Hi, a rental firm that hires machines out to hotel and airport cleaning contractors wants an autonomous carpet vacuum that a person can also stand on and drive. The operator rides it to teach a route or do the awkward corners, then it cleans alone at night. We'd build 400 a year. It needs a 610 mm cleaning path, about 4 km/h and 2.2 hours on a charge, and it has to run on the 36 V chargers they already own.

It lives indoors: doorways 815 mm clear, 1.6 m corridors it must turn round in, 1:12 ramps and door thresholds up to 13 mm. Keep it under 1,300 mm long and 210 kg so it fits the van and its tail lift, with the standing surface no more than 150 mm up. Riders weigh up to 120 kg. Hired machines get abused, so assume 1,200 N stamped on a pedal, 500 N pulled sideways on the steering wheel, and 55 Nm twisted into it at the end of its travel. It will also be driven into walls. The contractor's own people must be able to clear a jam and take the brush and battery out with hand tools, and push the machine when it's dead. It must not move while it's plugged in, or just because somebody steps aboard.

On money, I'd like parts and labour under €9,000 a machine, and all the tooling together under €150,000. How you make it and who supplies it is up to you.

The designer's answer:

**1. What the rider and the building ask**

I take the machine at 195 kg, an estimate, plus a 120 kg rider: 315 kg, or 3,090 N.

- Ramp: 3,090 × 0.083 = 256 N, plus about 3 % rolling drag, gives 349 N at the tyre.
- Rear wheel: a rider at the mat's edge, 250 mm off centre, puts 1,200 × 568/636 = 1,070 N on one wheel. Half the machine adds at most 960 N.
- Steering wheel: 500 N sideways and 55 Nm of twist.

**2. Three wheels, so that it turns on its own axle**

One front wheel drives and steers; two free wheels carry the rider. With 92° of lock it pivots about the middle of the rear axle. The nose then sweeps 1,002 mm to one side, and the side broom needs 387 mm on the other: 1,389 mm of corridor. Two driven rear wheels with a front castor would turn as tightly, but need a second drive and brake, and give the hand wheel nothing to turn mechanically.

The brush deck hangs between the axles. Ahead of the drive wheel, its 199 mm housing would take the length from 1,154 to about 1,353 mm, because the battery, mast and bag already fill the length above.

The rider stands over the axle. A 35 mm axle tube under a 4 mm platform and a 12 mm mat puts the feet at 134 mm. At the platform's rear edge the rider tips with 1,200 × 0.15 = 180 Nm. Battery and wheel drive alone hold down 197 Nm, before the rest is counted.

**3. A battery that the tail lift can carry**

36 V × 88 Ah = 3,168 Wh, against a running load of 1,150 W. Lithium-ion weighs 32 kg. Lead-acid at about 35 Wh/kg would weigh 91 kg and take the machine to 254 kg.

**4. Driving, and steering by hand or by motor**

The bought wheel drive gives 30 Nm continuously and 70 Nm at peak: 300 and 700 N at the 200 mm tyre. The ramp falls between, so it is a short-time load. At 107 rpm the machine does 4.0 km/h. A spring brake closes without power. Its hand lever latches it open for pushing, and a switch there keeps the contactor out meanwhile.

The one-sided fork is 8 mm S355. The front wheel carries about 1,100 N of the machine and up to 250 N of a rider leaning forward. Doubled for bumps, 53 mm of offset gives 143 Nm: 99 MPa over the full 136 mm width above the drive's flange.

The hand wheel's column passes through a hollow-shaft gearmotor and a universal joint to a pinion. Gears of 23, 36 and 92 teeth give 4:1. The idler makes the fork turn the way the hand wheel does. The motor's 10 Nm become 40 Nm at the fork, or 35 Nm at the universal joint's worst angle; scrubbing the tyre at rest takes at most about 1,350 × 0.7 × 0.035 = 33 Nm. The motor's 15 Nm peak gives 52 Nm, which covers the gears' friction. Steer-by-wire would drop the shafts, but then a powerless machine couldn't be steered while pushed.

**5. A deck that follows the floor, not the frame**

Four 200 mm links draw the deck along. Three castors set its height, so wear in the links doesn't. A self-locking 1,500 N actuator works on a 60 mm lever; about 19 kg of deck needs 190 × 200/60 = 630 N. The castors touch after 47 mm of the 60 mm drop. A slot in the lever leaves another 22 mm for riding up.

The brush is 598 mm long. Its 350 W motor gives 1.1 Nm at 3,000 rpm; a ribbed belt at about 2:1 makes that just over 2 Nm. The side broom has its own 18 W motor. A 500 W fan draws from the brush chamber through a 40 mm hose into a bag; the narrowest bore is 35 mm, at the bag. Heavy litter goes over the brush into a drawer.

**6. Skins that survive walls, on a frame that holds the sensors**

The tooling limit decides the skins. All but two thermoformed covers are rotomoulded HDPE: 5 mm walls on the body, 7 mm on the bumper, 4 mm elsewhere. Injection moulding would give finer detail, but tools for a body over a metre long would probably consume the budget. Rotomoulding asks for generous rounds (11 mm on most body edges), draft in the wells and openings routed afterwards.

HDPE grows: the body's end screws stand 335 mm apart, which is 1.5 mm over 30 K. Slots in the rails give 3 mm each way. The sensor head therefore bolts to the steel mast and stands clear of the body, or the cameras would move with the body as it grows.

The frame is mostly laser-cut S235, 4 and 6 mm, bent and welded. It needs no press tools at 400 a year. Tabs in the mast's slots line up the shelves.

**7. Stops, pedals and leads**

The stop button has two channels, one in the contactor's coil and one at the controller. The charging socket's interlock lies in the coil circuit too. Two pedals give presence and speed; the speed pedal counts only after it has been released with presence held.

The wheel drive's lead lies in a free turn above the slewing ring, to share the steering's twist. The head's nine leads end in one plug. The deck's leads hang in loops, and the hose stretches as the deck drops.

**8. Making**

- Rotomoulded, then routed or drilled: body, lid, panels, fenders, bumper, head.
- Thermoformed ABS: belt cover, rear cover.
- Laser-cut and bent: frame, post strap, fork, links, deck, pedals, console.
- Sawn: tubes, flat bar, steering stops.
- Turned C45: shafts and pins; gears are hobbed, and the steering shafts ground.
- Die-cut: mat, flaps, gasket, filter.
- Bought: wheel drive, gearmotor, slewing ring, actuator, fan, brush, battery, electronics, sensors, wheels, castors.

**9. Assembly and service**

1. Weld and coat the frame, then press in the locating pins.
2. Fit gearmotor, shafts and column; then fasten the upper bearings, so they centre on the shafts. Add the idler and the strap under its post, then slewing ring, fork and drive.
3. Fit rear wheels, pedals, mat and lift. The links' acetal bushes go in after coating.
4. Fit electronics, low lidar, hose and harness.
5. Fit bumper, side mouldings and battery, then lower the body on.
6. Pin on the bench-built deck; add bag, lid, head, console, hand wheel, rear cover and side panels.

The battery slides out rearward after six cover screws and two of its own. At 32 kg it is a lift for two. The brush comes out sideways with its door after two screws, the drawer after one thumb screw.

**10. Check against the brief**

- Cleaning path 610 mm: met only with the side broom (647 mm). The brush alone is 598 mm, 12 mm short.
- Speed: met, 4.0 km/h.
- 2.2 h: met by the sum until the battery has aged to 80 % of its capacity: 3,168 × 0.8/1,150 = 2.2 h, run quite empty. With 75 Ah it would be 2,700/1,150 = 2.3 h when new, and a 6 % loss of capacity would use up the margin. The 88 Ah must fit a case no larger, as only 13 mm is free above it. The 1,150 W is to be measured.
- 36 V charging: met in voltage; the chargers' plug and charging profile are to be tested. The buyer must first name their end voltage and current; the socket takes 20 A.
- Doorway 815 mm: met, about 740 mm from broom tip to axle screw.
- Corridor 1.6 m: met, 1,389 mm.
- Length 1,300 mm: met, 1,154 mm. Standing height 150 mm: met, 134 mm.
- Mass 210 kg: estimated 195 kg, to be weighed.
- Ramp: motor peak suffices; front-wheel grip with a rider aboard is to be tested.
- Thresholds: to be tested. The lowered deck's side walls run only 9 mm above the floor, and the rear wheels need momentum: from rest, 1,990 × 0.57 = 1,130 N against 700 N of peak drive. A start against 13 mm with a rider aboard is therefore missed, and the control must back off for a run-up. The front castors reach a 13 mm threshold first and lift the walls to 9 + 13 = 22 mm, within the deck's float, but may set them down on a narrow one, so the deck must be raised there first.
- Rider 120 kg: met at rest; bumps are to be tested. The worst rear wheel sees up to 2,030 N standing still, already more than the 1,960 N of a 200 kg wheel. Doubled for bumps, as at the fork, and with the machine at its full 210 kg, that is 2 × (1,070 + 1,030) = 4,200 N. The rear wheels, polyurethane on aluminium centres, are therefore rated at 450 kg, or 4,410 N. At the mat's rear corner the rider puts 1,190 N on one wheel, but the front wheel's 1,100 N leaves only 480 N of the machine there: 2 × 1,670 = 3,340 N.
- Pedal 1,200 N: met, about 36 MPa along the treadle and 72 MPa across its tread, against 235 MPa for S235; its toes and hinge pass the load to the platform.
- 500 N sideways: 133 MPa in the column, well inside the 305 MPa yield of normalised C45; the mast's sway is to be tested.
- 55 Nm twist: to be tested. The universal joint can raise it to 64 Nm. The idler's post then takes about 5 kN, 35 mm below the floor plate. On its one M8 screw alone it would be the steering's weak spot, and if it gave, the rider couldn't steer. So a 6 mm strap holds the post's lower end, 50 mm below the plate. It passes up to 5 × 35/50 = 3.5 kN to a 20 × 60 mm bar, welded to the floor plate and the cross beam: 44 MPa at the bar's root.
- Driving into walls: to be tested. The broom stands out 35 mm beyond the right axle screw and will be hit first there. How the nose takes 315 kg at 1.1 m/s, about 200 J, is to be worked out.
- Jam, brush and battery by hand tools: met; two screws open the brush chamber, eight free the battery. Pushing when dead: met on level floors by the brake lever, as to rolling drag: 1,910 × 0.03 = 57 N. The gearbox's drag is to be measured. If power fails with the deck down, its self-locking actuator can't raise it, so pushing over thresholds is to be tested, and the deck needs a way to be raised by hand.
- No movement when plugged in or on stepping aboard: provided for, to be tested.
- Teaching a route and cleaning alone: not shown. Lidars, cameras and computer are drawn; the software and its stopping for people are to be worked out and tested.
- €9,000 and €150,000: not costed. Rotomoulding, the laser-cut frame, the single drive and bought units serve them.

**11. Open points**

The model that follows lacks none of the parts named here, except the changes that section 10 asks for. What section 10 leaves to be tested, measured, weighed, worked out or costed is still to be done.

design.py (build123d, millimetres) builds the pieces and their assembly, and ends with product, the parts list, where each made piece names the folder of its shop programs. Its other words: bodies: what moves as one, the first standing still; joins: how the copies of a body hold; joints: a tree, each at 0 in the pose drawn; stops: copies that meet at the end of a range; loops: pins that close a linkage; couples: gears, screws, belts and cables; followers: pushed along until they touch; rolls: how it runs on the floor; springs: their two ends; cables: drawn only; order: each copy with the way it comes from, and how far; show: about six seconds of the product at work; along: threaded on before the wire is fixed; bends: pressed aside as the other moves; carries: the load of its use; yearly: how many are made in a year; spec: the ratings, loads, sizes and flows of such a product; drives: what moves each axis. Part 1 of 6:

FILE: design.py
"""Autonomous stand-on carpet vacuum with a 610 mm cleaning path.

The nose points to -y, +x is the operator's left, and the origin lies on the floor under the rear axle.
The mouldings and the frame are drawn about that origin; parts that repeat or turn have their own.
"""

import functools
import math

from build123d import *


# ---------------------------------------------------------------- sizes: the skin

SEAM = 3  # gap between neighbouring mouldings
BELT_Z, BELT_RISE = 415, 0.03  # the seam between upper and lower body: its height over the rear axle, and its slope
BODY_WALL, BUMPER_WALL, COVER_WALL = 5, 7, 4
BODY_EDGE_R, EDGE_R = 11, 6
RAIL_X = 268  # outer face of the frame

BODY_HALF, BODY_REAR, BODY_TOP = 283, 152, 1060
BODY_PLAN = [(0, -886), (100, -879), (170, -858), (219, -819), (250, -762), (271, -680), (281, -560), (BODY_HALF, -440)]
BODY_LEAN = 0.116  # the nose leans forward above the belt
SLOPE_AT, SLOPE = (-636, 906), 31  # the top behind the lid: a point (y, z) of it, and its angle
BAND_IN, BAND_FALL = 208, 36  # the chamfer along the top: its inner edge, and its angle to the top
PEAK = (-490, -445, -335)  # y where the peak leaves the slope, and where its flat begins and ends
CONSOLE_TILT, CONSOLE_END = 24, 38
WELL_Y, WELL_HALF, WELL_TOP, WELL_DRAFT = -150, 186, 950, 1.5  # the operator's recess widens downward from that height
BAG_WELL, BAG_CORNER, BAG_FLOOR, BAG_DRAFT = (-165, 165, -828, -668), 25, 490, 2  # the wall with the nozzle is upright, so the one opposite takes twice the draft
BAY_X = 255  # floor of the side panel's recess
BAY_FLOOR = [(-606, 370), (-706, 585, 110), (-400, 806, 1200), (-205, 901, 22), (12, 820, 40), (74, 580, 900), (78, 370)]
BAY_RIM = [(-630, 370), (-738, 590, 125), (-412, 824, 1200), (-172, 934, 30), (32, 834, 50), (88, 580, 900), (92, 370)]
GRIP, GRIP_X = [(-436, 988, 16), (-246, 930, 18), (-188, 958, 14), (-360, 1022, 16)], 258
NOTCH, NOTCH_X = [(-440, 765, 8), (-350, 815, 8), (-362, 836, 8), (-446, 786, 8)], 268
FINGER_HALF, FINGER_Z, FINGER_Y = 58, 546, -890  # recess under the lid's lip
CHIN_PLAN = [*BODY_PLAN[:4], (244, -788), (275, -766), (310, -750)]  # the nose is drawn in above the bumper
CHIN_Z, CHIN_LEAN = 420, 0.55

LID_SEAT = [(-1000, 570), (-884, 570, 60), (-790, 706, 600), (-637, 837)]  # the lid's underside; its end stands upright, to leave the mould
LID_GAP = 4
LID_EDGE = [(0, -905, 585), (93, -900, 585), (143, -890, 591), (184, -874, 608), (216, -850, 641), (242, -813, 689), (260, -764, 741), (274, -700, 802), (280, -634, 862)]
LID_CREASE = [(0, -892, 648), (55, -891, 648), (102, -887, 652), (135, -877, 660), (169, -856, 685), (192, -820, 728), (204, -769, 789), (208, -701, 854), (209, -636, 908)]
LID_CENTRE, LID_R, LID_CROWN = (-126, 215), 881, 1150  # the top is swept about this centre (y, z)
DISH_HALF, DISH_DEPTH, DISH_FLARE, DISH_FOOT = 94, 19, 12, (-817, 733)  # the sunk panel
BADGE_ANGLE = 45.5

PANEL_EDGE = [(-612, 398), (-690, 582, 100), (-396, 798, 1200), (-207, 892, 16), (4, 816, 34), (66, 578, 900), (69, 419)]
PANEL_FOOT = [(-640, 370), (-748, 584, 110), (-420, 834, 1200), (-100, 1000, 16), (200, 900, 34), (260, 578, 900), (260, 370)]
PANEL_CREST = [(-500, 370), (-612, 585, 70), (-385, 722, 1000), (-60, 872, 16), (160, 830, 34), (220, 578, 900), (220, 370)]
NAME_PLATE, PANEL_GAP = (-312, -112, 566, 654), 1
PANEL_X, PANEL_BOW = 314, (-380, 4600)  # its crest, and the bow of its face: y of the crown, radius

BUMPER_PLAN = [(0, -1002), (65, -997), (130, -980), (184, -956), (222, -930), (248, -884), (270, -813), (292, -737), (312, -669), (342, -545)]
BUMPER_TOP_PLAN = [(0, -922), (55, -920), (112, -911), (160, -896), (195, -874), (220, -840), (242, -785), (262, -725), (281, -662), (308, -545)]
BUMPER_CREASE = 293
BUMPER_END = [(-634, 420), (-598, 285, 200), (-556, 208, 40), (-622, 100, 200), (-688, 36)]
BUMPER_CHIN, BUMPER_FALL, BUMPER_CHAMFER = (-1000, 110), 0.125, (14, 21)  # its lowest crease (y, z), and how that falls to the rear
BUMPER_HEEL = (-800, -780, 14)  # its underside steps down behind the skirt: from y to y, by so much
SLOT_Z, SLOT_END, SLOT_BROW = (147, 232), -680, (-860, 6.5)  # from this y its ceiling falls to the nose, at this angle
STEER_Y = -705  # the steering axis
CAVE_R, CAVE_FLARE, CAVE_HALF = 180, 58, 254  # the bumper's inside: round about the steering axis, then flaring

FLANK_X, FLANK_CREASES, FLANK_FOOT = 336, (288, 234), (323, 195)  # the lower side panel: its face, and the creases on it
FLANK_RELIEF = [(RAIL_X, 300, 20), (307, 256, 20)]  # its back clears the belt cover
FLANK_TOP = [(283, -660), (302, -480), (306, -280), (300, -60), (292, 110)]
FLANK_EDGE = [(-623, 394), (-593, 290), (-547, 212), (-120, 205), (-60, 280), (82, 415)]
FENDER_FACE = [(300, 425), (345, 282), (345, 140), (298, 140), (298, 200, 20), (RAIL_X, 226), (RAIL_X, 425)]
FENDER_EDGE = [(87, 416), (-57, 278), (-119, 200), (-130, 148), (0, 148), (0, 176), (108, 176), (118, 293), (146, 417)]
FENDER_BEVEL, FENDER_R = (10, 26), 8  # along its front edge: depth, and run toward the rear; the round on all its edges
REAR_WHEEL_D, ARCH_GAP = 200, 7

HEAD_Z, HEAD_TOP = 945, 1101
HEAD_PLAN = [(102, -635, 16), (140, -584, 40), (166, -496, 16)]
HOOD_KNEE, HOOD_PEAK, HOOD_SIDES = 1086, -545, (84, 56)  # the hood rises at 45 degrees from its knee; half widths at foot and peak
FIN_BAY = (83, -597, 1032)  # half width, back and ceiling of the recess for the finned block
BAY_STEP = [(57, 1020), (FIN_BAY[0] - 3, 1020), (FIN_BAY[0] - 3, 1040), (73, 1047), (57, 1047)]  # sunk by 3 above each end of it
WING_TIP = 335
WING_FACES = [  # a point of each face, and the way it looks
    ((WING_TIP, -552, 1040), (0.16, -1, 0)),
    ((WING_TIP, -552, 1066), (0.02, -0.83, 0.55)),
    ((WING_TIP, -520, 1112), (-0.14, -0.1, 1)),
    ((WING_TIP, -470, 1117), (-0.3, 0.66, 0.7)),
    ((WING_TIP, -404, 1040), (-0.45, 1, 0)),
    ((WING_TIP, -528, 1040), (1, -1, 0)),
]
WING_FOOT = ((100, 0, HEAD_Z), (0.1, 0, -1))
WING_LAMP, LAMP_SIZE = ((230, -568.8, 1008), 7), (132, 18)  # its middle and its tilt; length and height of the signal lamps
WING_GAP = 15  # between the wings and the body's chamfer
WING_UNDERCUT = 1032  # the tip's underside falls inward from here at 45 degrees
HEAD_CHIN, WING_TUCK = (970, 996, 22), 6  # the head is drawn in below a crease: its height at the front and at the wing's root, and the angle; the wings' angle, from their lamps down

# ---------------------------------------------------------------- sizes: openings in the body

BODY_MOUTH, MOUTH_TOP = [(125, -848, 90), (212, -760, 80), (212, -172, 20)], 420  # in its underside
SIDE_HATCH = [(-560, 452, 25), (-200, 452, 25), (-200, 810, 25), (-390, 720, 200), (-560, 600, 60)]
REAR_HATCH = (142, 390, 850)  # half width, from z to z
REAR_COVER, REAR_COVER_T, COVER_SCREW_X, COVER_STEP = (164, 276, 876), 3.2, 153, (410, 420)  # likewise; below that step its flange lies on the platform's riser
CONSOLE_HATCH = (130, -424, -186)  # half width, from y to y
CARRIER_HATCH = (120, -504, -415)  # likewise: the head's carrier stands free in it
CONSOLE_EDGE = (-484, -130)  # the console plate, from y to y
HEAD_LEAD, HEAD_LEAD_HOLE = (-106, 116), 46  # on the slope: the head's cable passes with its plug
HEAD_HATCH = (70, 1008, 1064)  # hand opening in the head's back, which the carrier shuts: half width, from z to z
CORNER_LAMP, CORNER_LAMP_TOP = ((160, -843), 28), 408  # its middle in plan, and the angle at which it looks out
CORNER_LAMP_HOLE = (18, 8)

# ---------------------------------------------------------------- sizes: frame

PLATE, THICK_PLATE = 4, 6
EDGE_BREAK = 0.3  # the radius brushed onto the cut edges of the long sheet pieces that a hand can meet
RAIL_IN, RAIL_LIP = RAIL_X - PLATE, 200
RAIL_EDGE = [(-606, 440), (-606, 372), (-574, 262), (-235, 262, 30), (-165, 180, 20), (-64, 174, 15), (-64, 62, 15), (70, 62, 15), (140, 100, 15), (140, 440)]
FLOOR_Z = 286
FLOOR_TOP = FLOOR_Z + THICK_PLATE
BAND_TOP, BAND_END, JAW_BAND, JAW_POST = 384, -540, (95, 145), (80, 160)  # its part behind the bumper's jaw, from z to z, hangs on a post along each leg
BAND_TIE, BEAM_DEPTH, RIB_TOP, BRACE_Y = (40, 80), 50, 336, -462
AXLE_Z, AXLE_TUBE, STUB_D = REAR_WHEEL_D / 2, (35, 5), 20
DECK_TOP = AXLE_Z + AXLE_TUBE[0] / 2 + PLATE  # the operator's platform
RISER_TOP, RISER_CREST, PLATFORM_REAR = 402, (RAIL_LIP - 4, 409), 150  # between the rails' lips the riser goes on up to the body: half width, top
MAST_X = 76
CARRIER = (112, 950, 1084)  # half width, from z to z
SHELF_TAB, SHELF_TABS = 30, (0, 35, 15)  # tabs in the mast's slots line up the shelves: their width, and their middles from the shaft
RACK_Y, RACK_T, RACK = -305, PLATE, (195, 605, 895)  # the electronics plate: half width, from z to z
REAR_WHEEL_X, REAR_WHEEL_W = 318, 52
SKIRT_Y, SKIRT_R, SKIRT_SPAN, SKIRT_TAIL, SKIRT_FOOT = -680, 226, 55, 70, 34  # its ends run on under the bumper's heel

# ---------------------------------------------------------------- sizes: steering and traction

WHEEL_D, WHEEL_W, MOTOR_RISE = 200, 70, 30  # the motor lies this far above the wheel's axis
RELEASE_ANGLE, YOKE_NECK, LEVER_D = 12, 7, 7  # the brake's hand release
SWITCH_HOLES, SWITCH_TRAVEL = [(-5.15, -11.1), (5.15, 11.1)], [-0.5, 2.5]  # holes as on a V3 microswitch; its plunger's overtravel, and its way out
FORK_X, FORK_T, FORK_BEND, FORK_TOP, FORK_HALF = 49, 8, 15, 242, 68
DRIVE_PCD, SLEW_PCDS, SLEW_BORE, SLEW_D, SLEW_H = 136, (76, 130), 50, 150, 22
MODULE, CROWN_TEETH, IDLER_TEETH, PINION_TEETH, CROWN_W, BACKLASH = 2, 92, 36, 23, 16, 0.1  # through the idler the fork turns the way the hand wheel does
STEER_LOCK = 92
SHAFT_Y = STEER_Y + 125
POST_HANGER, POST_STRAP_Z = (100, 120, -600), 233  # the bar beside the idler: from x to x, and its front end; the underside of the strap that it carries
POST_STRAP_HOLES = [(110, -585), (110, -555)]
POST_D, SLEW_DOWEL, FLANGE_DOWEL, FLANGE_DOWELS = 16, 8, 4, [(24, 14), (-24, -14)]  # the idler's post and the dowels set the gears' centres
# The second pin of each pair is a diamond pin. Its lands stand square to the line of centres, along which it takes up 0.2 mm at the slewing ring and 0.1 at the flange
SLEW_SHANK, FLANGE_SHANK, SHANK_LONG, SHANK_TIGHT = 6, 3, 5, 0.02  # its shank is pressed into the floor plate up to the head
PIN_SEATS = (SLEW_DOWEL, round(SLEW_SHANK - SHANK_TIGHT, 2), FLANGE_DOWEL, round(FLANGE_SHANK - SHANK_TIGHT, 2))  # the shanks' seats take undersize reamers
DIAMOND_PINS = {SLEW_DOWEL: (SLEW_SHANK, 7.93, 1.6, 11.5), FLANGE_DOWEL: (FLANGE_SHANK, 3.96, 1, 5)}  # the shank; the head across its lands, their width, and its length
DOWEL_HOLES = {d: pin[3] + 0.5 for d, pin in DIAMOND_PINS.items()}  # the depth of the blind holes in ring and flange, which keep the pins from walking out
SHAFT_D, SHAFT_FOOT, PINION_PIN, SHELF_Z = 20, 240, 30, 640
SHAFT_R = SHAFT_D / 2 - 0.02
STOP_R, STOP_D, STOP_TAB = 116, 22, 12
CARDAN_Z, COLUMN_TILT = 742, 30
YOKE_D, YOKE_END, YOKE_SEAT, YOKE_PIN = 36, 50, 22, 38
MOTOR_SHELF, TOP_SHELF, WHEEL_SEAT, WHEEL_RIM, COLUMN_END = 170, 252, 420, 476, 474  # along the column, from the universal joint
HAND_WHEEL_R, HUB_D, CAP_SEAT = 137, 18, 476
MOTOR_KEY, WHEEL_KEY = (118, 40), (425, 22)  # DIN 6885 keys 6 x 6: where each begins, and its length
FLANGE_BOLTS, FLANGE_T, INSERT_TOP, WHEEL_WASHER_T = 71, 8, 28, 6
ENCODER_GAP, ENCODER_H, ENCODER_HOLE = 3, 20, (18, 78)  # it rides on the column, clear of the shelf
TETHER, TETHER_T, TETHER_HOLE = (24, 72, 94, 114), 0.3, (18, 105)  # half width; from the column to its start, its web and its end

# ---------------------------------------------------------------- sizes: brush deck, drawn raised

BRUSH_Y, BRUSH_Z, BRUSH_D, BRUSH_X = -400, 94, 100, (-338, 260)
SOLE_Z = BRUSH_Z - BRUSH_D / 2 + 3  # the foot of the castors, which run on the floor at work: a new brush reaches 3 mm below them
LIFT, FLOAT = 60, 35  # the castors meet the floor 13 mm before the end, and from there the deck can still ride up over a 20 mm sill
HOUSING, HOUSING_T = (-465, -266, 70, 160), 2  # from y to y, from z to z
INLET_Z, SHROUD_R, THIN = 82, 58, 1.5  # the lower edge of its front wall
CASTOR_AT, CASTOR_ARM = [(185, -545), (-155, -545), (30, -199)], (40, 150)  # two ahead of the housing and one behind it; width and length of their arms
CASTOR_D, CASTOR_W, CASTOR_H, CASTOR_TRAIL, CASTOR_STEM = 75, 25, 100, 25, (10, 35)
DECK_SETTING = 4  # the nuts on their stems set the deck so much lower for a worn brush, or higher for deep pile
HOUSING_X = (-340, 262)
HOUSING_W, TRAY_END = HOUSING_X[1] - HOUSING_X[0], HOUSING_X[1] - 4
COVER_X, FORMED_WALL, DIMPLE_WALL, SPACER_LENGTH = 303.5, 2.5, 2.15, 30  # the sheet thins further in the screws' recesses
COVER_FACET, COVER_TOWER, COVER_DIMPLE = (-484, 18), (148, 162, 2.5), (13, 17)  # y and angle of the facet at its front; its tower steps back from z to z by so much; the screws' recesses
COVER_EDGE = [(-515, 56, 16), (-206, 56, 16), (-206, 160, 16), (-298, 160, 8), (-340, 246, 22), (-424, 246, 22), (-462, 162, 8), (-515, 162, 22)]
COVER_SCREWS = [(-473, 82), (-261, 78), (-422, 202)]
BRUSH_MOTOR, MOTOR_SLIDE, PULLEYS, BELT_X = (-380, 205), 5, (55, 27), 285  # the pulleys' effective diameters
BELT_RIBS, RIB_PITCH, RIB_SPAN, BELT_BACK = 8, 2.34, (-1.8, 0.2), 1.7  # a ribbed belt 8 PJ 356; its ribs' tips and roots, and its back, from the pulleys' rims
PULLEY_W, GROOVE_ANGLE, GROOVE_DEPTH, GROOVE_FOOT = 20, 40, 2.14, 0.5  # grooves to ISO 9982, profile PJ
MOTOR_SHAFT_D, MOTOR_FLAT, PULLEY_HUB = 10, 25, (24, 8)  # diameter and length of the motor pulley's hub
SPINDLE_D, SPINDLE_X = 12, (214, 292)
SPINDLE_KEY, SPINDLE_KEY_W = (61, 14), 4  # a DIN 6885 key 4 x 4: where it begins, and its length
SPINDLE_WASHER, SPINDLE_GAP = (5.5, 18, 2), 1  # it bears on the brush pulley, so far off the spindle's end
LINK, LINK_Y, LINK_ZS, LUG_X = 200, -180, (180, 238), 62
LINK_TILT = math.degrees(math.asin(LIFT / 2 / LINK))
LINK_W, LINK_T, TUBE_AT, BRACE_AT, LEVER, PIN_D = 30, 8, 45, 135, 60, 10  # two tubes make a frame of the lower links, which holds the deck sideways
RAM_FOOT = (-480, 250)
SPIGOT_Z, SPIGOT_LENGTH, SPIGOT_MITRE = 144, 121, 32  # its mouth is cut to follow the shroud
FLAP_Z, FLAP_T, STRIP, STUD_Z, STUD_PITCH = (SOLE_Z + 1, 94), 3, (16, 2), 82, 184  # the rubber flap behind the brush, its clamp strip and studs
LITTER_Z, LITTER_T, LITTER_STUD_Z, LITTER_NOTCHES = (SOLE_Z + 2, 100), 2, 92, (9, 10, 8)  # the flap in front; count, width and height of its notches
END_FLAP, END_FLAP_T, END_FLAP_HOLES = (65, 90, 35), 1.5, (43, -14)  # half length, top, half width of its gap for the bearing; its screws, from the brush's axis
TRAY, TRAY_T, TRAY_SCREW = (-329, HOUSING[1] - 3, 112, 152), 2, (-253, 141)  # its outside from y to y, the top of its lip and of its back
BROOM_AT, BROOM_Z, BROOM_R, BROOM_H = (-300, -566), 108, 90, 60
BROOM_TILT = 2  # forward and outward: its bristles bend by 2 to 3 mm ahead and along the wall, and lift off on their way back
BROOM_STUDS, BROOM_WEAR = (14, 28), 10  # slots let its bracket down by so much

# ---------------------------------------------------------------- sizes: suction and electrics

HOSE_AT, HOSE_BORE, NOZZLE_Z = (-110, -432), 40, 620
NOZZLE_THREAD, NOZZLE_SEAL, VALVE_AT, VALVE_D = (50, 1.5), (2, 1.6), (110, 620), 24  # the seal: free and squeezed
FAN_AT, FAN_PCD, FAN_INLET, FAN_HOLE, FAN_BOSS = (-50, -748), 120, 40, 48, 10
FAN_SEAL, GRID_T, FILTER_T = (5, 3.5), 1.5, 12  # the gasket: free and squeezed
BAG_SHELF = (145, 64, 20)  # half length, half width, height
FAN_OUTLET, MUFFLER_X = (0, -30), 80
EXHAUST_AT, EXHAUST_D, EXHAUST_HOLE = (120, FAN_AT[1]), 42, 50
FILTER_Z = BAG_FLOOR + BAG_SHELF[2]
LID_SEAL, LID_SEAL_W, LID_SEAL_T = (-194, 194, -865, -647, 50), 12, LID_GAP + 0.3
BATTERY, BATTERY_FOOT = (135, -402, -184, 300), (60, 27, 4)  # half width, from y to y, height; its foot: half width, overhang, thickness
PEDAL_AT, PEDAL_SLOPE, PEDAL_LIFT, MAT_T = (90, 20), 14, 8, 12  # left for presence, right for speed; they hinge at the level of the mat, on which the heels stay
PEDAL_HALF, PEDAL_PIVOT, PEDAL_WEB, PEDAL_T = 34, (8, 10), 10, 2  # its hinge (y, z), the tread above that, and the sheet of its base
PEDAL_SEAT, PEDAL_SENSOR, TREAD = -97, -37, (-134, 22)  # y of the spring and of the sensor; the tread, from its hinge
LIDAR_Y, LIDAR_TOP, GUARD_T = -943, 213, 3
GUARD = (27, 15, 72, 106, 54)  # half width; up the hood to its lip, its wall and the end of its foot; height under its roof
HINGE_X, HINGE_ANGLE, HINGE_R, LID_SWING = 190, 36.3, 879, 132.65
LEAF_FOOT, LEAF_T = 18, 14  # the lid's leaf: its seat under the axis, and its height
FIN_BLOCK, FIN_COUNT, FIN_T, FIN_DEPTH = (81, 947, 1029, 34), 7, 4, 24  # half width, from z to z, depth
FIN_FRAME, STRAP_AT, STRAP_W = 39, (-623, 952.5), 12  # half width of its middle; the strap under that: (y, z) of its screws, width
FACE_T, CAMERA_SCREWS, BEZEL_D, LENS_HOLE = 1.5, [(-24, -29), (24, 29)], 28, (17.5, -5)
BOARD_SIZE, BOARD_HOLES = (110, 80), (100, 70)
RACK_UNITS = {  # middle (x, z) on the plate, and width, height, depth
    "Computer": ((-88, 812), (190, 130, 60)),
    "Steering amplifier": ((66, 812), (80, 130, 34)),
    "Converter": ((154, 812), (60, 110, 32)),
    "Controller": ((-108, 672), (170, 100, 46)),
    "Contactor": ((158, 700), (56, 52, 56)),
    "Fuse holder": ((158, 636), (60, 28, 30)),
}
BOARD_AT, TRUNK_AT, TRUNK_THREAD = (58, 672), (HEAD_LEAD[0], 922), 36
BOARD_PLUGS = {  # where each lead meets the board
    **{name: (x, 31) for name, x in (("Computer", -40), ("Start button", -30), ("Stop button", -17), ("Contactor", 0), ("Supply", 15), ("Left wing lamp", 27), ("Right wing lamp", 39))},
    **{name: (-35 + 14 * k, -31) for k, name in enumerate(("Left pedal", "Left corner lamp", "Horn", "Charge socket", "Right corner lamp", "Right pedal"))},
    "Controller": (-38, 0),
    "Brake switch": (-38, -8),
}
RACK_HOLES = [(-8, 640), (56, 730)]
CABLE_HOLES, HOSE_HOLE, AIR_HOLES = [(60, -835), (170, -500), (-200, -500), (200, -200), (-200, -200)], 54, [(168, -680), (-168, -680)]
POST_H, FORK_POST_H = 38, 20  # the leads to the fork and the deck are gripped so far off their plates
POSTS = {"Wheel drive": (-165, -470), "Brush motor": (170, -450), "Actuator": (-196, -440), "Side broom": (-205, -462)}
BOND_AT, LUG_T, LUG_BARREL = [(220, -290), (-322, 178)], 0.8, (17, 2.5)  # the bonding lead's lugs under the floor plate and on the drive wall; length and radius of their barrels
EARTHING_STRAP, EARTHING_SCREW = (25, 3, 30, 62, 115, 145), 44  # width and thickness; y of its start, its knee, its heel and its tip
VENTS = [(24 * k, z) for k in range(-4, 5) for z in (780, 804)]  # in the rear cover

# ---------------------------------------------------------------- drawing aids

ADD, CUT, KEEP = Mode.ADD, Mode.SUBTRACT, Mode.INTERSECT
SIDES = (1, -1)
X, Y, Z = Vector(1, 0, 0), Vector(0, 1, 0), Vector(0, 0, 1)


def sin(degrees):
    return math.sin(math.radians(degrees))


def cos(degrees):
    return math.cos(math.radians(degrees))


def tan(degrees):
    return math.tan(math.radians(degrees))


def side(x):
    """The sketch plane across x; its axes are y and z."""
    return Plane.YZ.offset(x)


def front(y):
    """The sketch plane across y; its axes are x and z, and it faces the nose."""
    return Plane.XZ.offset(-y)


def level(z):
    return Plane.XY.offset(z)


def outline(*corners, inset=0):
    """A face through corners (u, v) or (u, v, radius). With inset, every side and round moves in by so much."""
    points = [Vector(c[0], c[1]) for c in corners]
    turn = math.copysign(1, sum(a.cross(b).Z for a, b in zip(points, points[1:] + points[:1])))
    runs = []
    for k, corner in enumerate(corners):
        a, b = (points[k] - points[k - 1]).normalized(), (points[(k + 1) % len(points)] - points[k]).normalized()
        at = points[k] + Z.cross(a + b) * (turn * inset / (1 + a.dot(b)))
        radius = corner[2] - inset * turn * math.copysign(1, a.cross(b).Z) if any(corner[2:]) else 0
        half = math.radians(a.get_angle(b)) / 2
        crown = at + (b - a).normalized() * radius * (1 / math.cos(half) - 1)
        runs.append([at - a * radius * math.tan(half), crown, at + b * radius * math.tan(half)] if radius > 0 else [at])
    edges = []
    for run, after in zip(runs, runs[1:] + runs[:1]):
        edges += [Edge.make_three_point_arc(*run)] if len(run) > 1 else []
        edges += [Edge.make_line(run[-1], after[0])] if (run[-1] - after[0]).length > 1e-6 else []
    return Face(Wire(edges))


def mirrored(*half):
    """The corners of an outline that is symmetric about u = 0, from those of its right half."""
    return [*half, *((-c[0], *c[1:]) for c in reversed(half) if c[0])]


def oblong(u0, u1, v0, v1, radius=0, inset=0):
    return outline(*((u, v, radius)[: 3 if radius else 2] for u, v in ((u0, v0), (u1, v0), (u1, v1), (u0, v1))), inset=inset)


def disc(d, u=0, v=0):
    return Face(Wire.make_circle(d / 2, Plane((u, v, 0))))


def hexagon(flats):
    return outline(*((flats / 2 / cos(30) * cos(a), flats / 2 / cos(30) * sin(a)) for a in range(0, 360, 60)))


def circle_of(count, pcd, start=0, u=0, v=0):
    return [(u + pcd / 2 * cos(start + 360 * k / count), v + pcd / 2 * sin(start + 360 * k / count)) for k in range(count)]


def prism(plane, face, length):
    return Solid.extrude(plane * face, plane.z_dir * length)


def pad(plane, face, length, mode=ADD):
    """Extrudes a face from its sketch plane."""
    extrude(plane * face, length, dir=plane.z_dir, mode=mode)


def block(x0, x1, y0, y1, z0, z1, radius=0, mode=ADD):
    pad(level(z0), oblong(x0, x1, y0, y1, radius), z1 - z0, mode)


def rods(plane, d, spots, length, mode=ADD):
    add([prism(plane, disc(d, *spot), length) for spot in spots], mode=mode)


def holes(plane, d, spots, length):
    rods(plane, d, spots, length, CUT)


def turned(*profile, mode=ADD):
    """Revolves an (r, z) profile about z."""
    revolve(Plane.XZ * outline(*profile), Axis.Z, mode=mode)


def ruled(*faces):
    return Solid.make_loft([f.outer_wire() for f in faces], ruled=True)


def creases(part, least=20):
    """The edges at which two faces meet at more than the least angle."""
    normals = {}
    for face in part.faces():
        for edge in face.edges():
            normals.setdefault(edge, []).append(face.normal_at(edge @ 0.5))
    return ShapeList(edge for edge, n in normals.items() if len(n) == 2 and n[0].get_angle(n[1]) > least)


def break_edges(part, t, size):
    """Rounds the cut edges of sheet t thick, on both its faces. Size 0 leaves them square, as the laser does."""
    if size:
        fillet(creases(part, 60).filter_by(lambda e: e.length > 1.1 * t), size)


def facing(at, way, across=None):
    """The place of a part whose +z points along way."""
    return Plane(at, z_dir=way, x_dir=across).location


def strip(t, radius, *path):
    """The section of sheet that lies t thick on the left of a path, with that inside radius at each corner (or the corner's own)."""
    points = [Vector(p[0], p[1]) for p in path]
    ways = [(b - a).normalized() for a, b in zip(points, points[1:])]
    near, far = [], []
    for k, (at, a, b) in enumerate(zip(points, ways[:1] + ways, ways + ways[-1:])):
        across = at + Z.cross(a + b) * (t / (1 + a.dot(b)))
        r = path[k][2] if len(path[k]) > 2 else radius
        radii = () if k in (0, len(ways)) else (r + t, r) if a.cross(b).Z > 0 else (r, r + t)
        near.append((at.X, at.Y, *radii[:1]))
        far.append((across.X, across.Y, *radii[1:]))
    return outline(*near, *far[::-1])


def bore(places, d, depth):
    """Drills along -z of each place."""
    add([place * prism(level(2), disc(d), -depth - 2) for place in places], mode=CUT)


def slots(places, d, play, depth):
    """Like bore, with so much more room each way along x of each place."""
    add([place * prism(level(2), oblong(-d / 2 - play, d / 2 + play, -d / 2, d / 2, d / 2), -depth - 2) for place in places], mode=CUT)


def spots(plane, points):
    """Places on a plane, with +z along its normal."""
    return [plane.location * Pos(*p) for p in points]


def both(points):
    return [(s * p[0], *p[1:]) for s in SIDES for p in points]


def teeth(module, count, thinned):
    """An involute spur gear's outline at 20 degrees, with a tooth on +x."""
    pitch = module * count / 2
    base, root, tip = pitch * cos(20), pitch - 1.25 * module, pitch + module
    involute = lambda r: math.degrees(math.tan(a := math.acos(min(base / r, 1))) - a)
    half = lambda r: 90 / count - math.degrees(thinned / 2 / pitch) + involute(pitch) - involute(r)
    polar = lambda r, angle: Vector(r * cos(angle), r * sin(angle))
    start, edges = max(base, root), []
    for k in range(count):
        a, b = 360 * k / count, 360 * (k + 1) / count
        rise, fall = ([polar(r, a + s * half(r)) for r in (start, (start + tip) / 2, tip)] for s in (-1, 1))
        foot, next_foot = polar(root, a + half(start)), polar(root, b - half(start))
        edges += [Edge.make_three_point_arc(*rise), Edge.make_line(rise[2], fall[2]), Edge.make_three_point_arc(*fall[::-1]), Edge.make_line(foot, next_foot)]
        edges += [Edge.make_line(fall[0], foot), Edge.make_line(next_foot, polar(start, b - half(start)))] if start > root else []
    return Face(Wire(edges))


def pair(shape):
    return [shape, shape.mirror(Plane.YZ)]


def beyond(plane, reach=1500):
    """All that lies on the outer side of a plane."""
    return prism(plane, oblong(-reach, reach, -reach, reach), reach)


def grown(shape, by):
    """A solid with all its faces moved out by so much, or in."""
    return shape.solid().offset_3d(None, by) if by else shape


# ---------------------------------------------------------------- forms of the rotational mouldings
# Each gives the outside, or with w the hollow within a wall of that thickness.


def belt(y):
    return BELT_Z + BELT_RISE * y


def belt_plane(lift=0):
    return Plane((0, 0, BELT_Z + lift), X, Vector(0, -BELT_RISE, 1))


def on_slope(y):
    return y, SLOPE_AT[1] + (y - SLOPE_AT[0]) * sin(SLOPE) / cos(SLOPE)


def on_console(y):
    return y, BODY_TOP - (y - PEAK[2]) * sin(CONSOLE_TILT) / cos(CONSOLE_TILT)


SLOPE_PLANE = Plane((0, *SLOPE_AT), X, (0, -sin(SLOPE), cos(SLOPE)))
BAND_PLANE = Plane((BAND_IN, *SLOPE_AT), SLOPE_PLANE.y_dir, SLOPE_PLANE.z_dir * cos(BAND_FALL) + X * sin(BAND_FALL))
RAMP_PLANE = Plane((0, PEAK[1], BODY_TOP), X, X.cross(Vector(0, PEAK[1], BODY_TOP) - Vector(0, *on_slope(PEAK[0]))))
CONSOLE_PLANE = Plane((0, PEAK[2], BODY_TOP), X, (0, sin(CONSOLE_TILT), cos(CONSOLE_TILT)))


def sweep_of(half, **ways):
    """A curve through the points of its right half and their mirror images."""
    points = [Vector(-p[0], *p[1:]) for p in half[:0:-1]] + [Vector(*p) for p in half]
    return Edge.make_spline(points, **(ways or {"parameters": list(range(len(points)))}))


def closed(curve, rear=None):
    """The face within a curve round the nose; with rear, its ends run on to that y."""
    a, b = curve @ 1, curve @ 0
    back = [a, Vector(a.X, rear), Vector(b.X, rear), b] if rear else [a, b]
    return Face(Wire([curve, *Wire.make_polygon(back, close=False).edges()]))


def leaning(plan, lean, at):
    """A plan drawn up so that it leans forward; it is true to size at the height at."""
    low, high = 360, 1120
    return Solid.extrude(Pos(0, (at - low) * lean, low) * plan, Vector(0, -lean, 1) * (high - low))


def body_wall(w=0):
    plan = sweep_of(BODY_PLAN, tangents=[-Y, Y])
    inward = [Z.cross(plan.tangent_at(Vector(p))) for p in BODY_PLAN]
    return leaning(closed(sweep_of([tuple(Vector(p) + way * w) for p, way in zip(BODY_PLAN, inward)], tangents=[-Y, Y]), 400), BODY_LEAN, BELT_Z)


def lid_room(gap, corner=0):
    """What lies above the lid's seat and ahead of its end, seen from the side."""
    return outline(*LID_SEAT[:-1], (*LID_SEAT[-1], corner), (LID_SEAT[-1][0], BODY_TOP), (-1000, BODY_TOP), inset=-gap)


def dished(tool, radius, way):
    """A cutting body with the edge of its floor rounded; the floor lies toward -way."""
    return tool.fillet(radius, tool.faces().sort_by(Axis((0, 0, 0), way))[0].edges())


def drafted(low, high, radius):
    """The body between two oblongs, with its upright edges rounded."""
    a, b = ([edge @ 0 for edge in face.outer_wire().order_edges()] for face in (low, high))
    walls = [Face(Wire.make_polygon([a[k - 1], a[k], b[k], b[k - 1]])) for k in range(4)]
    body = Solid(Shell([low, high, *walls])).fix()
    return body.fillet(radius, body.edges().filter_by(lambda e: abs((e % 0).Z) > 0.9))


def recess():
    half = lambda z: WELL_HALF + (WELL_TOP - z) * tan(WELL_DRAFT)
    return drafted(*(level(z) * oblong(-half(z), half(z), WELL_Y, 300) for z in (300, 1100)), 20)


def bag_well(high, radius=0, inset=0):
    """Its outline so far above its floor."""
    (x0, x1, y0, y1), out = BAG_WELL, high * tan(BAG_DRAFT)
    return oblong(x0 - out, x1 + out, y0 - 2 * out, y1, radius, inset)


@functools.cache
def body_core():
    """The body with its edges still sharp."""
    with BuildPart() as core:
        add(body_wall())
        top = [on_slope(-960), (*on_slope(PEAK[0]), 16), (PEAK[1], BODY_TOP), (PEAK[2], BODY_TOP), (*on_console(CONSOLE_END), 130), (BODY_REAR, 600, 900)]
        pad(side(-300), outline((-960, belt(-960) + SEAM / 2), *top, (BODY_REAR, belt(BODY_REAR) + SEAM / 2)), 600, KEEP)
        pad(side(-300), lid_room(LID_GAP, 12), 600, CUT)
        add(pair(beyond(BAND_PLANE)), mode=CUT)
        add(leaning(closed(sweep_of(CHIN_PLAN), 800), CHIN_LEAN, CHIN_Z).fuse(prism(level(440), oblong(-400, 400, -1000, 400), 700)), mode=KEEP)
        add(recess(), mode=CUT)
        bay = ruled(side(BAY_X) * outline(*BAY_FLOOR), side(BODY_HALF + 2) * outline(*BAY_RIM))
        add(pair(bay.fillet(7, bay.faces().sort_by(Axis.X)[0].edges().filter_by(lambda e: e.center().Z > 375))), mode=CUT)
        add(pair(dished(prism(side(GRIP_X), outline(*GRIP), 50), 7, X)), mode=CUT)
        add(dished(drafted(*(level(BAG_FLOOR + high) * bag_well(high) for high in (0, 420)), BAG_CORNER), 12, Z), mode=CUT)
        # the notch by which a finger lifts the side panel off
        add(pair(dished(ruled(side(NOTCH_X) * outline(*NOTCH), side(NOTCH_X + 20) * outline(*NOTCH, inset=-16)), 6, X)), mode=CUT)
    return core.part


@functools.cache
def body_form(w=0):
    with BuildPart() as finger:
        pad(side(-100), outline((FINGER_Y, 620), (FINGER_Y, FINGER_Z), (FINGER_Y - 30, FINGER_Z - 30), (FINGER_Y - 30, 620)), 200)
        pad(level(500), outline(*mirrored((FINGER_HALF, FINGER_Y + 1), (FINGER_HALF + 22, FINGER_Y - 31))), 200, KEEP)
        fillet(finger.edges(), 6)
    plinth = ruled(level(880) * outline(*mirrored((138, -633), (215, -560), (215, -540))), level(HEAD_Z - SEAM) * outline(*mirrored((88, -617), (135, -572), (135, -540))))
    with BuildPart() as form:
        add(grown(body_core(), -w))
        add(grown(finger.part, w), mode=CUT)
        fillet(creases(form.part), BODY_EDGE_R - w)
        add(dished(grown(plinth, -w), BODY_EDGE_R - w, -Z) & beyond(SLOPE_PLANE.offset(w - 14)))  # under the sensor head
    return form.part


def about_lid(profile):
    """Sweeps an (x, radius) profile over the lid's length."""
    return Solid.revolve(Plane((0, *LID_CENTRE), X, -Y) * profile, 80, Axis((0, *LID_CENTRE), X))


def lid_band(w):
    """The chamfer round the lid, between its edge and its crease."""
    edge, crease = ([*map(Vector, rail), Vector(rail[-1]) * 2 - Vector(rail[-2])] for rail in (LID_EDGE, LID_CREASE))
    rails = [[a + (b - a) * t for a, b in zip(edge, crease)] for t in (-0.5, 1.5)]
    between = lambda lines: Face.make_surface_from_curves(*(sweep_of([tuple(p) for p in line]) for line in lines))
    band = between(rails)
    return between([[p - band.normal_at(p) * w for p in rail] for rail in rails])


def on_lid(angle, radius):
    """The plane that touches the lid's sweep so many degrees ahead of upright."""
    normal = Vector(0, -sin(angle), cos(angle))
    return Plane(Vector(0, *LID_CENTRE) + normal * radius, X, normal)


@functools.cache
def lid_form(w=0):
    top, floor = LID_R - w, LID_R - DISH_DEPTH
    rim = top - 300**2 / 2 / LID_CROWN
    crown = Face(Wire([Edge.make_three_point_arc((-300, rim), (0, top), (300, rim)), *Wire.make_polygon([(300, rim), (300, 500), (-300, 500), (-300, rim)], close=False).edges()]))
    blank = body_wall(w) & prism(side(-300), lid_room(-w), 600) & about_lid(crown)
    with BuildPart() as dish:
        add(about_lid(outline(*mirrored((DISH_HALF, floor), (DISH_HALF + 150, floor + 150 * sin(DISH_FLARE)), (DISH_HALF + 150, 950)), inset=-w)))
        add(beyond(Plane((0, *DISH_FOOT), X, (0, -sin(30), cos(30))).offset(-w)), mode=KEEP)
    leaf = on_lid(HINGE_ANGLE, HINGE_R - LEAF_FOOT - w)
    seat = ruled(leaf * oblong(HINGE_X - 22 - w / 5, 300, -35 - w / 5, 60), leaf.offset(24) * oblong(HINGE_X - 78, 300, -90, 60))
    with BuildPart() as form:
        add(max(blank.split(lid_band(w), Keep.ALL), key=lambda piece: piece.volume))
        add([dish.part, *pair(seat)], mode=CUT)
        fillet(creases(form.part, 60), EDGE_R - w)
        badge = on_lid(BADGE_ANGLE, floor - 4)
        add(grown(ruled(badge * oblong(-42, 42, -40, 40, 3), badge.offset(8) * oblong(-54, 54, -52, 52, 6)), w), mode=CUT)
    return form.part


@functools.cache
def side_panel_form(w=0):
    with BuildPart() as form:
        pad(side(BAY_X + PANEL_GAP + w), outline(*PANEL_EDGE, inset=w), 80)
        chamfer_body = ruled(side(BAY_X - 6) * outline(*PANEL_FOOT), side(PANEL_X + 6) * outline(*PANEL_CREST))
        add(Pos(-w / cos(29), 0, 0) * chamfer_body, mode=KEEP)
        pad(level(300), disc(2 * (PANEL_BOW[1] - w), PANEL_X - PANEL_BOW[1], PANEL_BOW[0]), 800, KEEP)
        fillet(creases(form.part, 35), 6 - w)
        y0, y1, z0, z1 = NAME_PLATE
        slant = ((y0 + y1) / 2 - PANEL_BOW[0]) / PANEL_BOW[1]
        floor = Plane((PANEL_X - 4 - PANEL_BOW[1] * slant**2 / 2, (y0 + y1) / 2, 0), Vector(-slant, 1, 0), Vector(1, slant, 0))
        plate = lambda inset: oblong((y0 - y1) / 2, (y1 - y0) / 2, z0, z1, 3, inset)
        add(grown(ruled(floor * plate(0), floor.offset(10) * plate(-10)), w), mode=CUT)
    return form.part


def cave(inset=0):
    """The bumper's inside, seen from above."""
    corner = CAVE_R * sin(CAVE_FLARE / 2) / cos(CAVE_FLARE / 2)
    tip = STEER_Y - CAVE_R
    return outline(*mirrored((corner, tip, CAVE_R), (CAVE_HALF, tip + (CAVE_HALF - corner) * sin(CAVE_FLARE) / cos(CAVE_FLARE), 60), (CAVE_HALF, -400)), inset=inset)


@functools.cache
def bumper_form(w=0):
    chin = lambda y: BUMPER_CHIN[1] - BUMPER_FALL * (y - BUMPER_CHIN[0])
    sole = lambda y, drop=0: (y, chin(y) - BUMPER_CHAMFER[1] - drop)
    drawn_in = [(x * (1 - 2 * BUMPER_CHAMFER[0] / 300), y + 2 * BUMPER_CHAMFER[0] * (y + 545) / -457) for x, y in BUMPER_PLAN]
    step, heel, drop = BUMPER_HEEL
    rings = [[(x, y, chin(y) - 2 * BUMPER_CHAMFER[1]) for x, y in drawn_in], [(x, y, chin(y)) for x, y in BUMPER_PLAN],
             [(x, y, BUMPER_CREASE) for x, y in BUMPER_PLAN], [(x, y, belt(y) - SEAM / 2) for x, y in BUMPER_TOP_PLAN]]
    with BuildPart() as form:
        add(grown(ruled(*(closed(sweep_of(ring)) for ring in rings)), -w))
        pad(side(-400), outline(*BUMPER_END[:-1], (*sole(BUMPER_END[-1][0], drop), 14), (*sole(heel, drop), 14), (*sole(step), 14), sole(-1100), (-1100, BUMPER_END[0][1]), inset=w), 800, KEEP)
        pad(level(0), cave(-w), 500, CUT)
        fillet(creases(form.part), 10 - w)
        (low, high), (knee, fall) = SLOT_Z, SLOT_BROW
        pad(side(-400), outline((-1100, low), (SLOT_END, low, 14), (SLOT_END, high, 14), (knee, high, 600), (-1100, high - (knee + 1100) * sin(fall) / cos(fall)), inset=-w), 800, CUT)
        fillet(creases(form.part), 11 - w)
    return form.part


def flank_stock():
    """The lower side panel's face, before it is trimmed to its outline."""
    y0, y1 = FLANK_TOP[0][1], FLANK_TOP[-1][1]

    def ring(points, z):
        face = Edge.make_spline([(x, y, z) for x, y in points], parameters=[y for _, y in points])
        return Face(Wire([face, *Wire.make_polygon([face @ 1, (RAIL_X - 20, y1, z), (RAIL_X - 20, y0, z), face @ 0], close=False).edges()]))

    straight = lambda x: [(x, y) for _, y in FLANK_TOP]
    return ruled(ring(straight(FLANK_FOOT[0]), FLANK_FOOT[1]), *(ring(straight(FLANK_X), z) for z in FLANK_CREASES[::-1]), ring(FLANK_TOP, 425))


@functools.cache
def flank_form(w=0):
    with BuildPart() as core:
        add(grown(flank_stock(), -EDGE_R))
        pad(side(200), outline(*FLANK_EDGE, inset=EDGE_R), 200, KEEP)
        pad(front(200), outline((RAIL_X, 450), *FLANK_RELIEF, (FLANK_RELIEF[1][0], 150), (400, 150), (400, 450), inset=EDGE_R), 900, KEEP)
    return grown(core.part, EDGE_R - w)


def fender_bevel(start, end):
    """The plane of the bevel between two corners (y, z) of the fender's edge."""
    (top_x, top), (x, knee), (deep, run) = *FENDER_FACE[:2], FENDER_BEVEL
    on_face = lambda y, z: Vector(x + (top_x - x) * max(z - knee, 0) / (top - knee), y, z)
    a, b, crease = on_face(*start) - X * deep, on_face(*end) - X * deep, on_face(*end) + Y * run
    return Plane(a, z_dir=(b - a).cross(crease - a))

@functools.cache
def fender_form(w=0):
    with BuildPart() as core:
        pad(front(200), outline(*FENDER_FACE, inset=FENDER_R), 400)
        pad(side(200), outline(*FENDER_EDGE, inset=FENDER_R), 200, KEEP)
        for start, end in zip(FENDER_EDGE[:3], FENDER_EDGE[1:]):
            add(beyond(fender_bevel(start, end).offset(-FENDER_R)), mode=CUT)
        holes(side(200), REAR_WHEEL_D + 2 * (ARCH_GAP + FENDER_R), [(0, REAR_WHEEL_D / 2)], 200)
    return grown(core.part, FENDER_R - w)


UNDERCUT_PLANE = Plane((WING_TIP, 0, WING_UNDERCUT), Y, X - Z)
HEAD_FRONT, HEAD_BACK = HEAD_PLAN[0][1], HEAD_PLAN[-1][1]
HOOD_PLANE = Plane((0, HEAD_FRONT, HOOD_KNEE), X, Z - Y)
WING_LAMP_PLANES = [Plane((s * WING_LAMP[0][0], *WING_LAMP[0][1:]), (1, 0.16 * s, s * sin(WING_LAMP[1])), (0.16 * s, -1, 0)).offset(-5) for s in SIDES]


def head_chin(w):
    """What is cut away below the head's crease: across its front, and along each cheek and wing."""
    (*heights, angle), lamp = HEAD_CHIN, WING_LAMP_PLANES[0].offset(5)
    corner, root = (Vector(x, y, z) for (x, y, _), z in zip(HEAD_PLAN, heights))
    below = lambda at, along, out, lean: beyond(Plane(at, along, out * cos(lean) + along.normalized().cross(out) * sin(lean)).offset(-w))
    cheek = below(corner, root - corner, (root - corner).cross(Z).normalized(), angle)
    return [below(corner, X, -Y, angle), *pair(cheek & below(lamp.origin, lamp.x_dir, lamp.z_dir, WING_TUCK))]


def wing(w):
    with BuildPart() as form:
        block(90, WING_TIP - w, -640, -380, 880, 1140)
        for plane in [UNDERCUT_PLANE, *(Plane(at, z_dir=way) for at, way in WING_FACES)]:
            add(beyond(plane.offset(-w)), mode=CUT)
        fillet(creases(form.part).filter_by(lambda e: e.center().X > 95 and e.center().Z > 885), 12 - w)
    return form.part


@functools.cache
def head_form(w=0):
    peak_z = HOOD_KNEE + HOOD_PEAK - HEAD_FRONT
    with BuildPart() as middle:
        pad(level(880), outline(*mirrored(*HEAD_PLAN), inset=w), 320)
        pad(front(-450), outline(*mirrored((200, 860), (200, HEAD_TOP), (HOOD_SIDES[0], HEAD_TOP, 10), (HOOD_SIDES[1] - 7, peak_z + 20)), inset=w), 250, KEEP)
        pad(side(-200), outline((HEAD_FRONT - 40, 860), (HEAD_FRONT - 40, HOOD_KNEE - 40), (HOOD_PEAK, peak_z, 12), (-480, 1060), (-480, 860), inset=w), 400, KEEP)
        fillet(creases(middle.part).filter_by(lambda e: e.center().Z > 885), 7 - w)
    half, back, ceiling = FIN_BAY
    with BuildPart() as form:
        add([middle.part, *pair(wing(w))])
        fillet(creases(form.part, 10).filter_by(lambda e: e.center().Z > 885), 5 + w)
        add(dished(prism(front(back + w), oblong(-half, half, 800, ceiling, 5, -w), 60), 3 + w, -Y), mode=CUT)
        fillet(creases(form.part).filter_by(lambda e: e.center().Z > 885), 6 - w)
        add([beyond(level(HEAD_Z + w).reverse()), *pair(beyond(Plane(WING_FOOT[0], z_dir=WING_FOOT[1]).offset(-w)))], mode=CUT)
        for plane in (SLOPE_PLANE.offset(SEAM), RAMP_PLANE.offset(SEAM + 1)):  # it stands clear of the body, on the mast alone
            add(beyond(plane.offset(w).reverse()).cut(*pair(beyond(BAND_PLANE.offset(WING_GAP + w)))), mode=CUT)
        add(head_chin(w), mode=CUT)
        add(pair(grown(ruled(front(HEAD_FRONT + 3) * outline(*BAY_STEP), front(HEAD_FRONT - 3) * outline(*BAY_STEP, inset=-5)), w)), mode=CUT)
        slot = lambda inset: oblong(-LAMP_SIZE[0] / 2, LAMP_SIZE[0] / 2, -LAMP_SIZE[1] / 2, LAMP_SIZE[1] / 2, 8, inset)
        add([grown(ruled(plane * slot(-1), plane.offset(10) * slot(-10)), w) for plane in WING_LAMP_PLANES], mode=CUT)
    return form.part

# ---------------------------------------------------------------- places

STEER_AXIS = Pos(0, STEER_Y, 0)
WHEEL_PLACE = Pos(0, STEER_Y, WHEEL_D / 2)
BRAKE_YOKE, BRAKE_SWITCH = Pos(143, 0, MOTOR_RISE + 46), Pos(128, 0, MOTOR_RISE + 52)  # on top of the wheel drive
BRAKE_LEVER, SWITCH_PLUNGER = BRAKE_YOKE * Pos(0, 0, YOKE_NECK), BRAKE_SWITCH * Pos(0, 0, 5)
COLUMN = Plane((0, SHAFT_Y, CARDAN_Z), X, (0, sin(COLUMN_TILT), cos(COLUMN_TILT)))
UNDERSIDE = Plane((0, SKIRT_Y, BUMPER_CHIN[1] - BUMPER_CHAMFER[1] - BUMPER_FALL * (SKIRT_Y - BUMPER_CHIN[0])), X, (0, BUMPER_FALL, 1))
BODY_FOOT = belt_plane(SEAM / 2)
FIN_FACE = front(FIN_BAY[1] - FIN_BLOCK[3])
FIN_PITCH = (FIN_BLOCK[2] - FIN_BLOCK[1] - FIN_T) / (FIN_COUNT - 1)
FIN_MIDDLE = (FIN_BLOCK[1] + FIN_BLOCK[2]) / 2
FIN_PLACE = FIN_FACE.location * Pos(0, FIN_MIDDLE)
HINGE_AXIS = on_lid(HINGE_ANGLE, HINGE_R).origin
LID_LEAF = on_lid(HINGE_ANGLE, HINGE_R - LEAF_FOOT)
LINK_WAY = Vector(0, -cos(LINK_TILT), sin(LINK_TILT))
FRAME_PIVOTS = [Vector(0, LINK_Y, z) for z in LINK_ZS]
DECK_PIVOTS = [p + LINK_WAY * LINK for p in FRAME_PIVOTS]
RAM_EYE = FRAME_PIVOTS[0] + LINK_WAY.cross(X) * LEVER
RAM = Plane((0, *RAM_FOOT), X, RAM_EYE - Vector(0, *RAM_FOOT))
RAM_LENGTH = (RAM_EYE - RAM.origin).length
STROKE, TOUCH_STROKE = (drop * LEVER / LINK for drop in (LIFT, SOLE_Z - 3.3))  # all the way; and until the bristles meet the floor, before they bend
DRIVE_WALL_X = HOUSING_X[1] + PLATE
COVER_SEAT = DRIVE_WALL_X + SPACER_LENGTH + DIMPLE_WALL
WASHER_SEAT, SET_SCREW_AT = SPINDLE_X[1] + SPINDLE_GAP, -(PULLEY_W + PULLEY_HUB[1]) / 2  # the set screw, from the belt's middle
DOOR_X = HOUSING_X[0] - PLATE
FAN_TOP = BAG_FLOOR - BODY_WALL - FAN_SEAL[1]
FAN_BOLTS = circle_of(3, FAN_PCD)
BROOM_BRACKET = Pos(*BROOM_AT, BROOM_Z) * Rot(0, -BROOM_TILT, 0)
BROOM = BROOM_BRACKET * Rot(BROOM_TILT, 0, 0)
BROOM_REACH = HOUSING[0] - BROOM_AT[1]
BROOM_SLOTS = [facing((x, BROOM_REACH, z), -Y, Z) for x, z in both([BROOM_STUDS])]
BROOM_SEATS = [BROOM_BRACKET * place for place in BROOM_SLOTS]
ROOF_Z, GUIDE_Y, DOOR_REAR = HOUSING[3] - HOUSING_T, TRAY[0] - 1, TRAY_SCREW[0] + 13
CASTORS = [Pos(x, y, SOLE_Z + CASTOR_H) for x, y in CASTOR_AT]
CASTOR_AXLE = (CASTOR_TRAIL, CASTOR_D / 2 - CASTOR_H)
CASTOR_WHEELS = [place * facing((0, *CASTOR_AXLE), X, Y) for place in CASTORS]
CASTOR_ARMS = [Pos(x, y, HOUSING[3]) * Rot(0, 0, 180 * (y > BRUSH_Y)) for x, y in CASTOR_AT]
END_FLAPS = [facing((x, BRUSH_Y, BRUSH_Z), X * s, Y * s) for s, x in zip(SIDES, (DRIVE_WALL_X, DOOR_X - 3))]
STOP_ANGLE = STEER_LOCK + math.degrees(math.asin((STOP_TAB + STOP_D / 2) / STOP_R))
PEDALS = [Pos(s * PEDAL_AT[0], PEDAL_AT[1], DECK_TOP) for s in SIDES]
TREADLES = [place * Pos(0, *PEDAL_PIVOT) * Rot(-PEDAL_SLOPE, 0, 0) for place in PEDALS]
CORNER_LAMPS = [BODY_FOOT.offset(-SEAM).location * Pos(s * CORNER_LAMP[0][0], CORNER_LAMP[0][1]) * Rot(0, 0, s * CORNER_LAMP[1]) for s in SIDES]
SHELVES = [Pos(0, SHAFT_Y, SHELF_Z), *(COLUMN.offset(w + THICK_PLATE).location for w in (MOTOR_SHELF, TOP_SHELF))]
FLANGE_BEARINGS = [Pos(0, SHAFT_Y, FLOOR_TOP), SHELVES[0], SHELVES[2] * Rot(0, 0, 180)]
LOW_LIDAR = Pos(0, LIDAR_Y, LIDAR_TOP) * Rot(0, 180, 0)
HIGH_LIDAR, HIGH_LIDAR_HOLES = HOOD_PLANE.location * Pos(0, 38, FACE_T), both([(20.5, -20.5), (20.5, 20.5)])
ENCODER = SHELVES[1] * Pos(0, 0, ENCODER_GAP)
CONSOLE_FACE = CONSOLE_PLANE.offset(3)
BUTTONS = {"Stop button": (108, 140), "Key switch": (-108, 96), "Start button": (-108, 144)}  # these and the display lie behind the hand wheel's rim, as the rider sees them
DISPLAY, DISPLAY_T, DISPLAY_SCREWS, DISPLAY_BOX = CONSOLE_FACE.location * Pos(0, 165), 10, both([(70, -45), (70, 45)]), (-63, 63, -40, -8)
HORN = facing((MAST_X + PLATE, -470, 640), X, Y)
CHARGE_SOCKET = facing((205, WELL_Y + PLATE, 350), Y, X)


def idler_centre():
    a, b, c = MODULE * (CROWN_TEETH + IDLER_TEETH) / 2, MODULE * (IDLER_TEETH + PINION_TEETH) / 2, SHAFT_Y - STEER_Y
    y = (a**2 - b**2 + c**2) / (2 * c)
    return math.sqrt(a**2 - y**2), STEER_Y + y


def meshed(turn, a, count, b, other):
    """How far the gear at b stands turned, to mesh with the one at a."""
    line = math.degrees(math.atan2(b[1] - a[1], b[0] - a[0]))
    return (line + 180 - (180 - (line - turn) * count) / other) % (360 / other)


IDLER_AT, IDLER_Z = idler_centre(), FORK_TOP + 1
IDLER_TURN = meshed(0, (0, STEER_Y), CROWN_TEETH, IDLER_AT, IDLER_TEETH)
PINION_TURN = meshed(IDLER_TURN, IDLER_AT, IDLER_TEETH, (0, SHAFT_Y), PINION_TEETH)
SLEW_DOWELS = circle_of(2, SLEW_PCDS[1], 90)  # the round pin of each pair comes first, and lies nearer to the mesh
SLEW_DIAMOND = STEER_AXIS * facing((*SLEW_DOWELS[1], FLOOR_Z), -Z, X)
FLANGE_DIAMOND = FLANGE_BEARINGS[0] * facing((*FLANGE_DOWELS[1], 0), Z, Z.cross(Vector(FLANGE_DOWELS[1])))
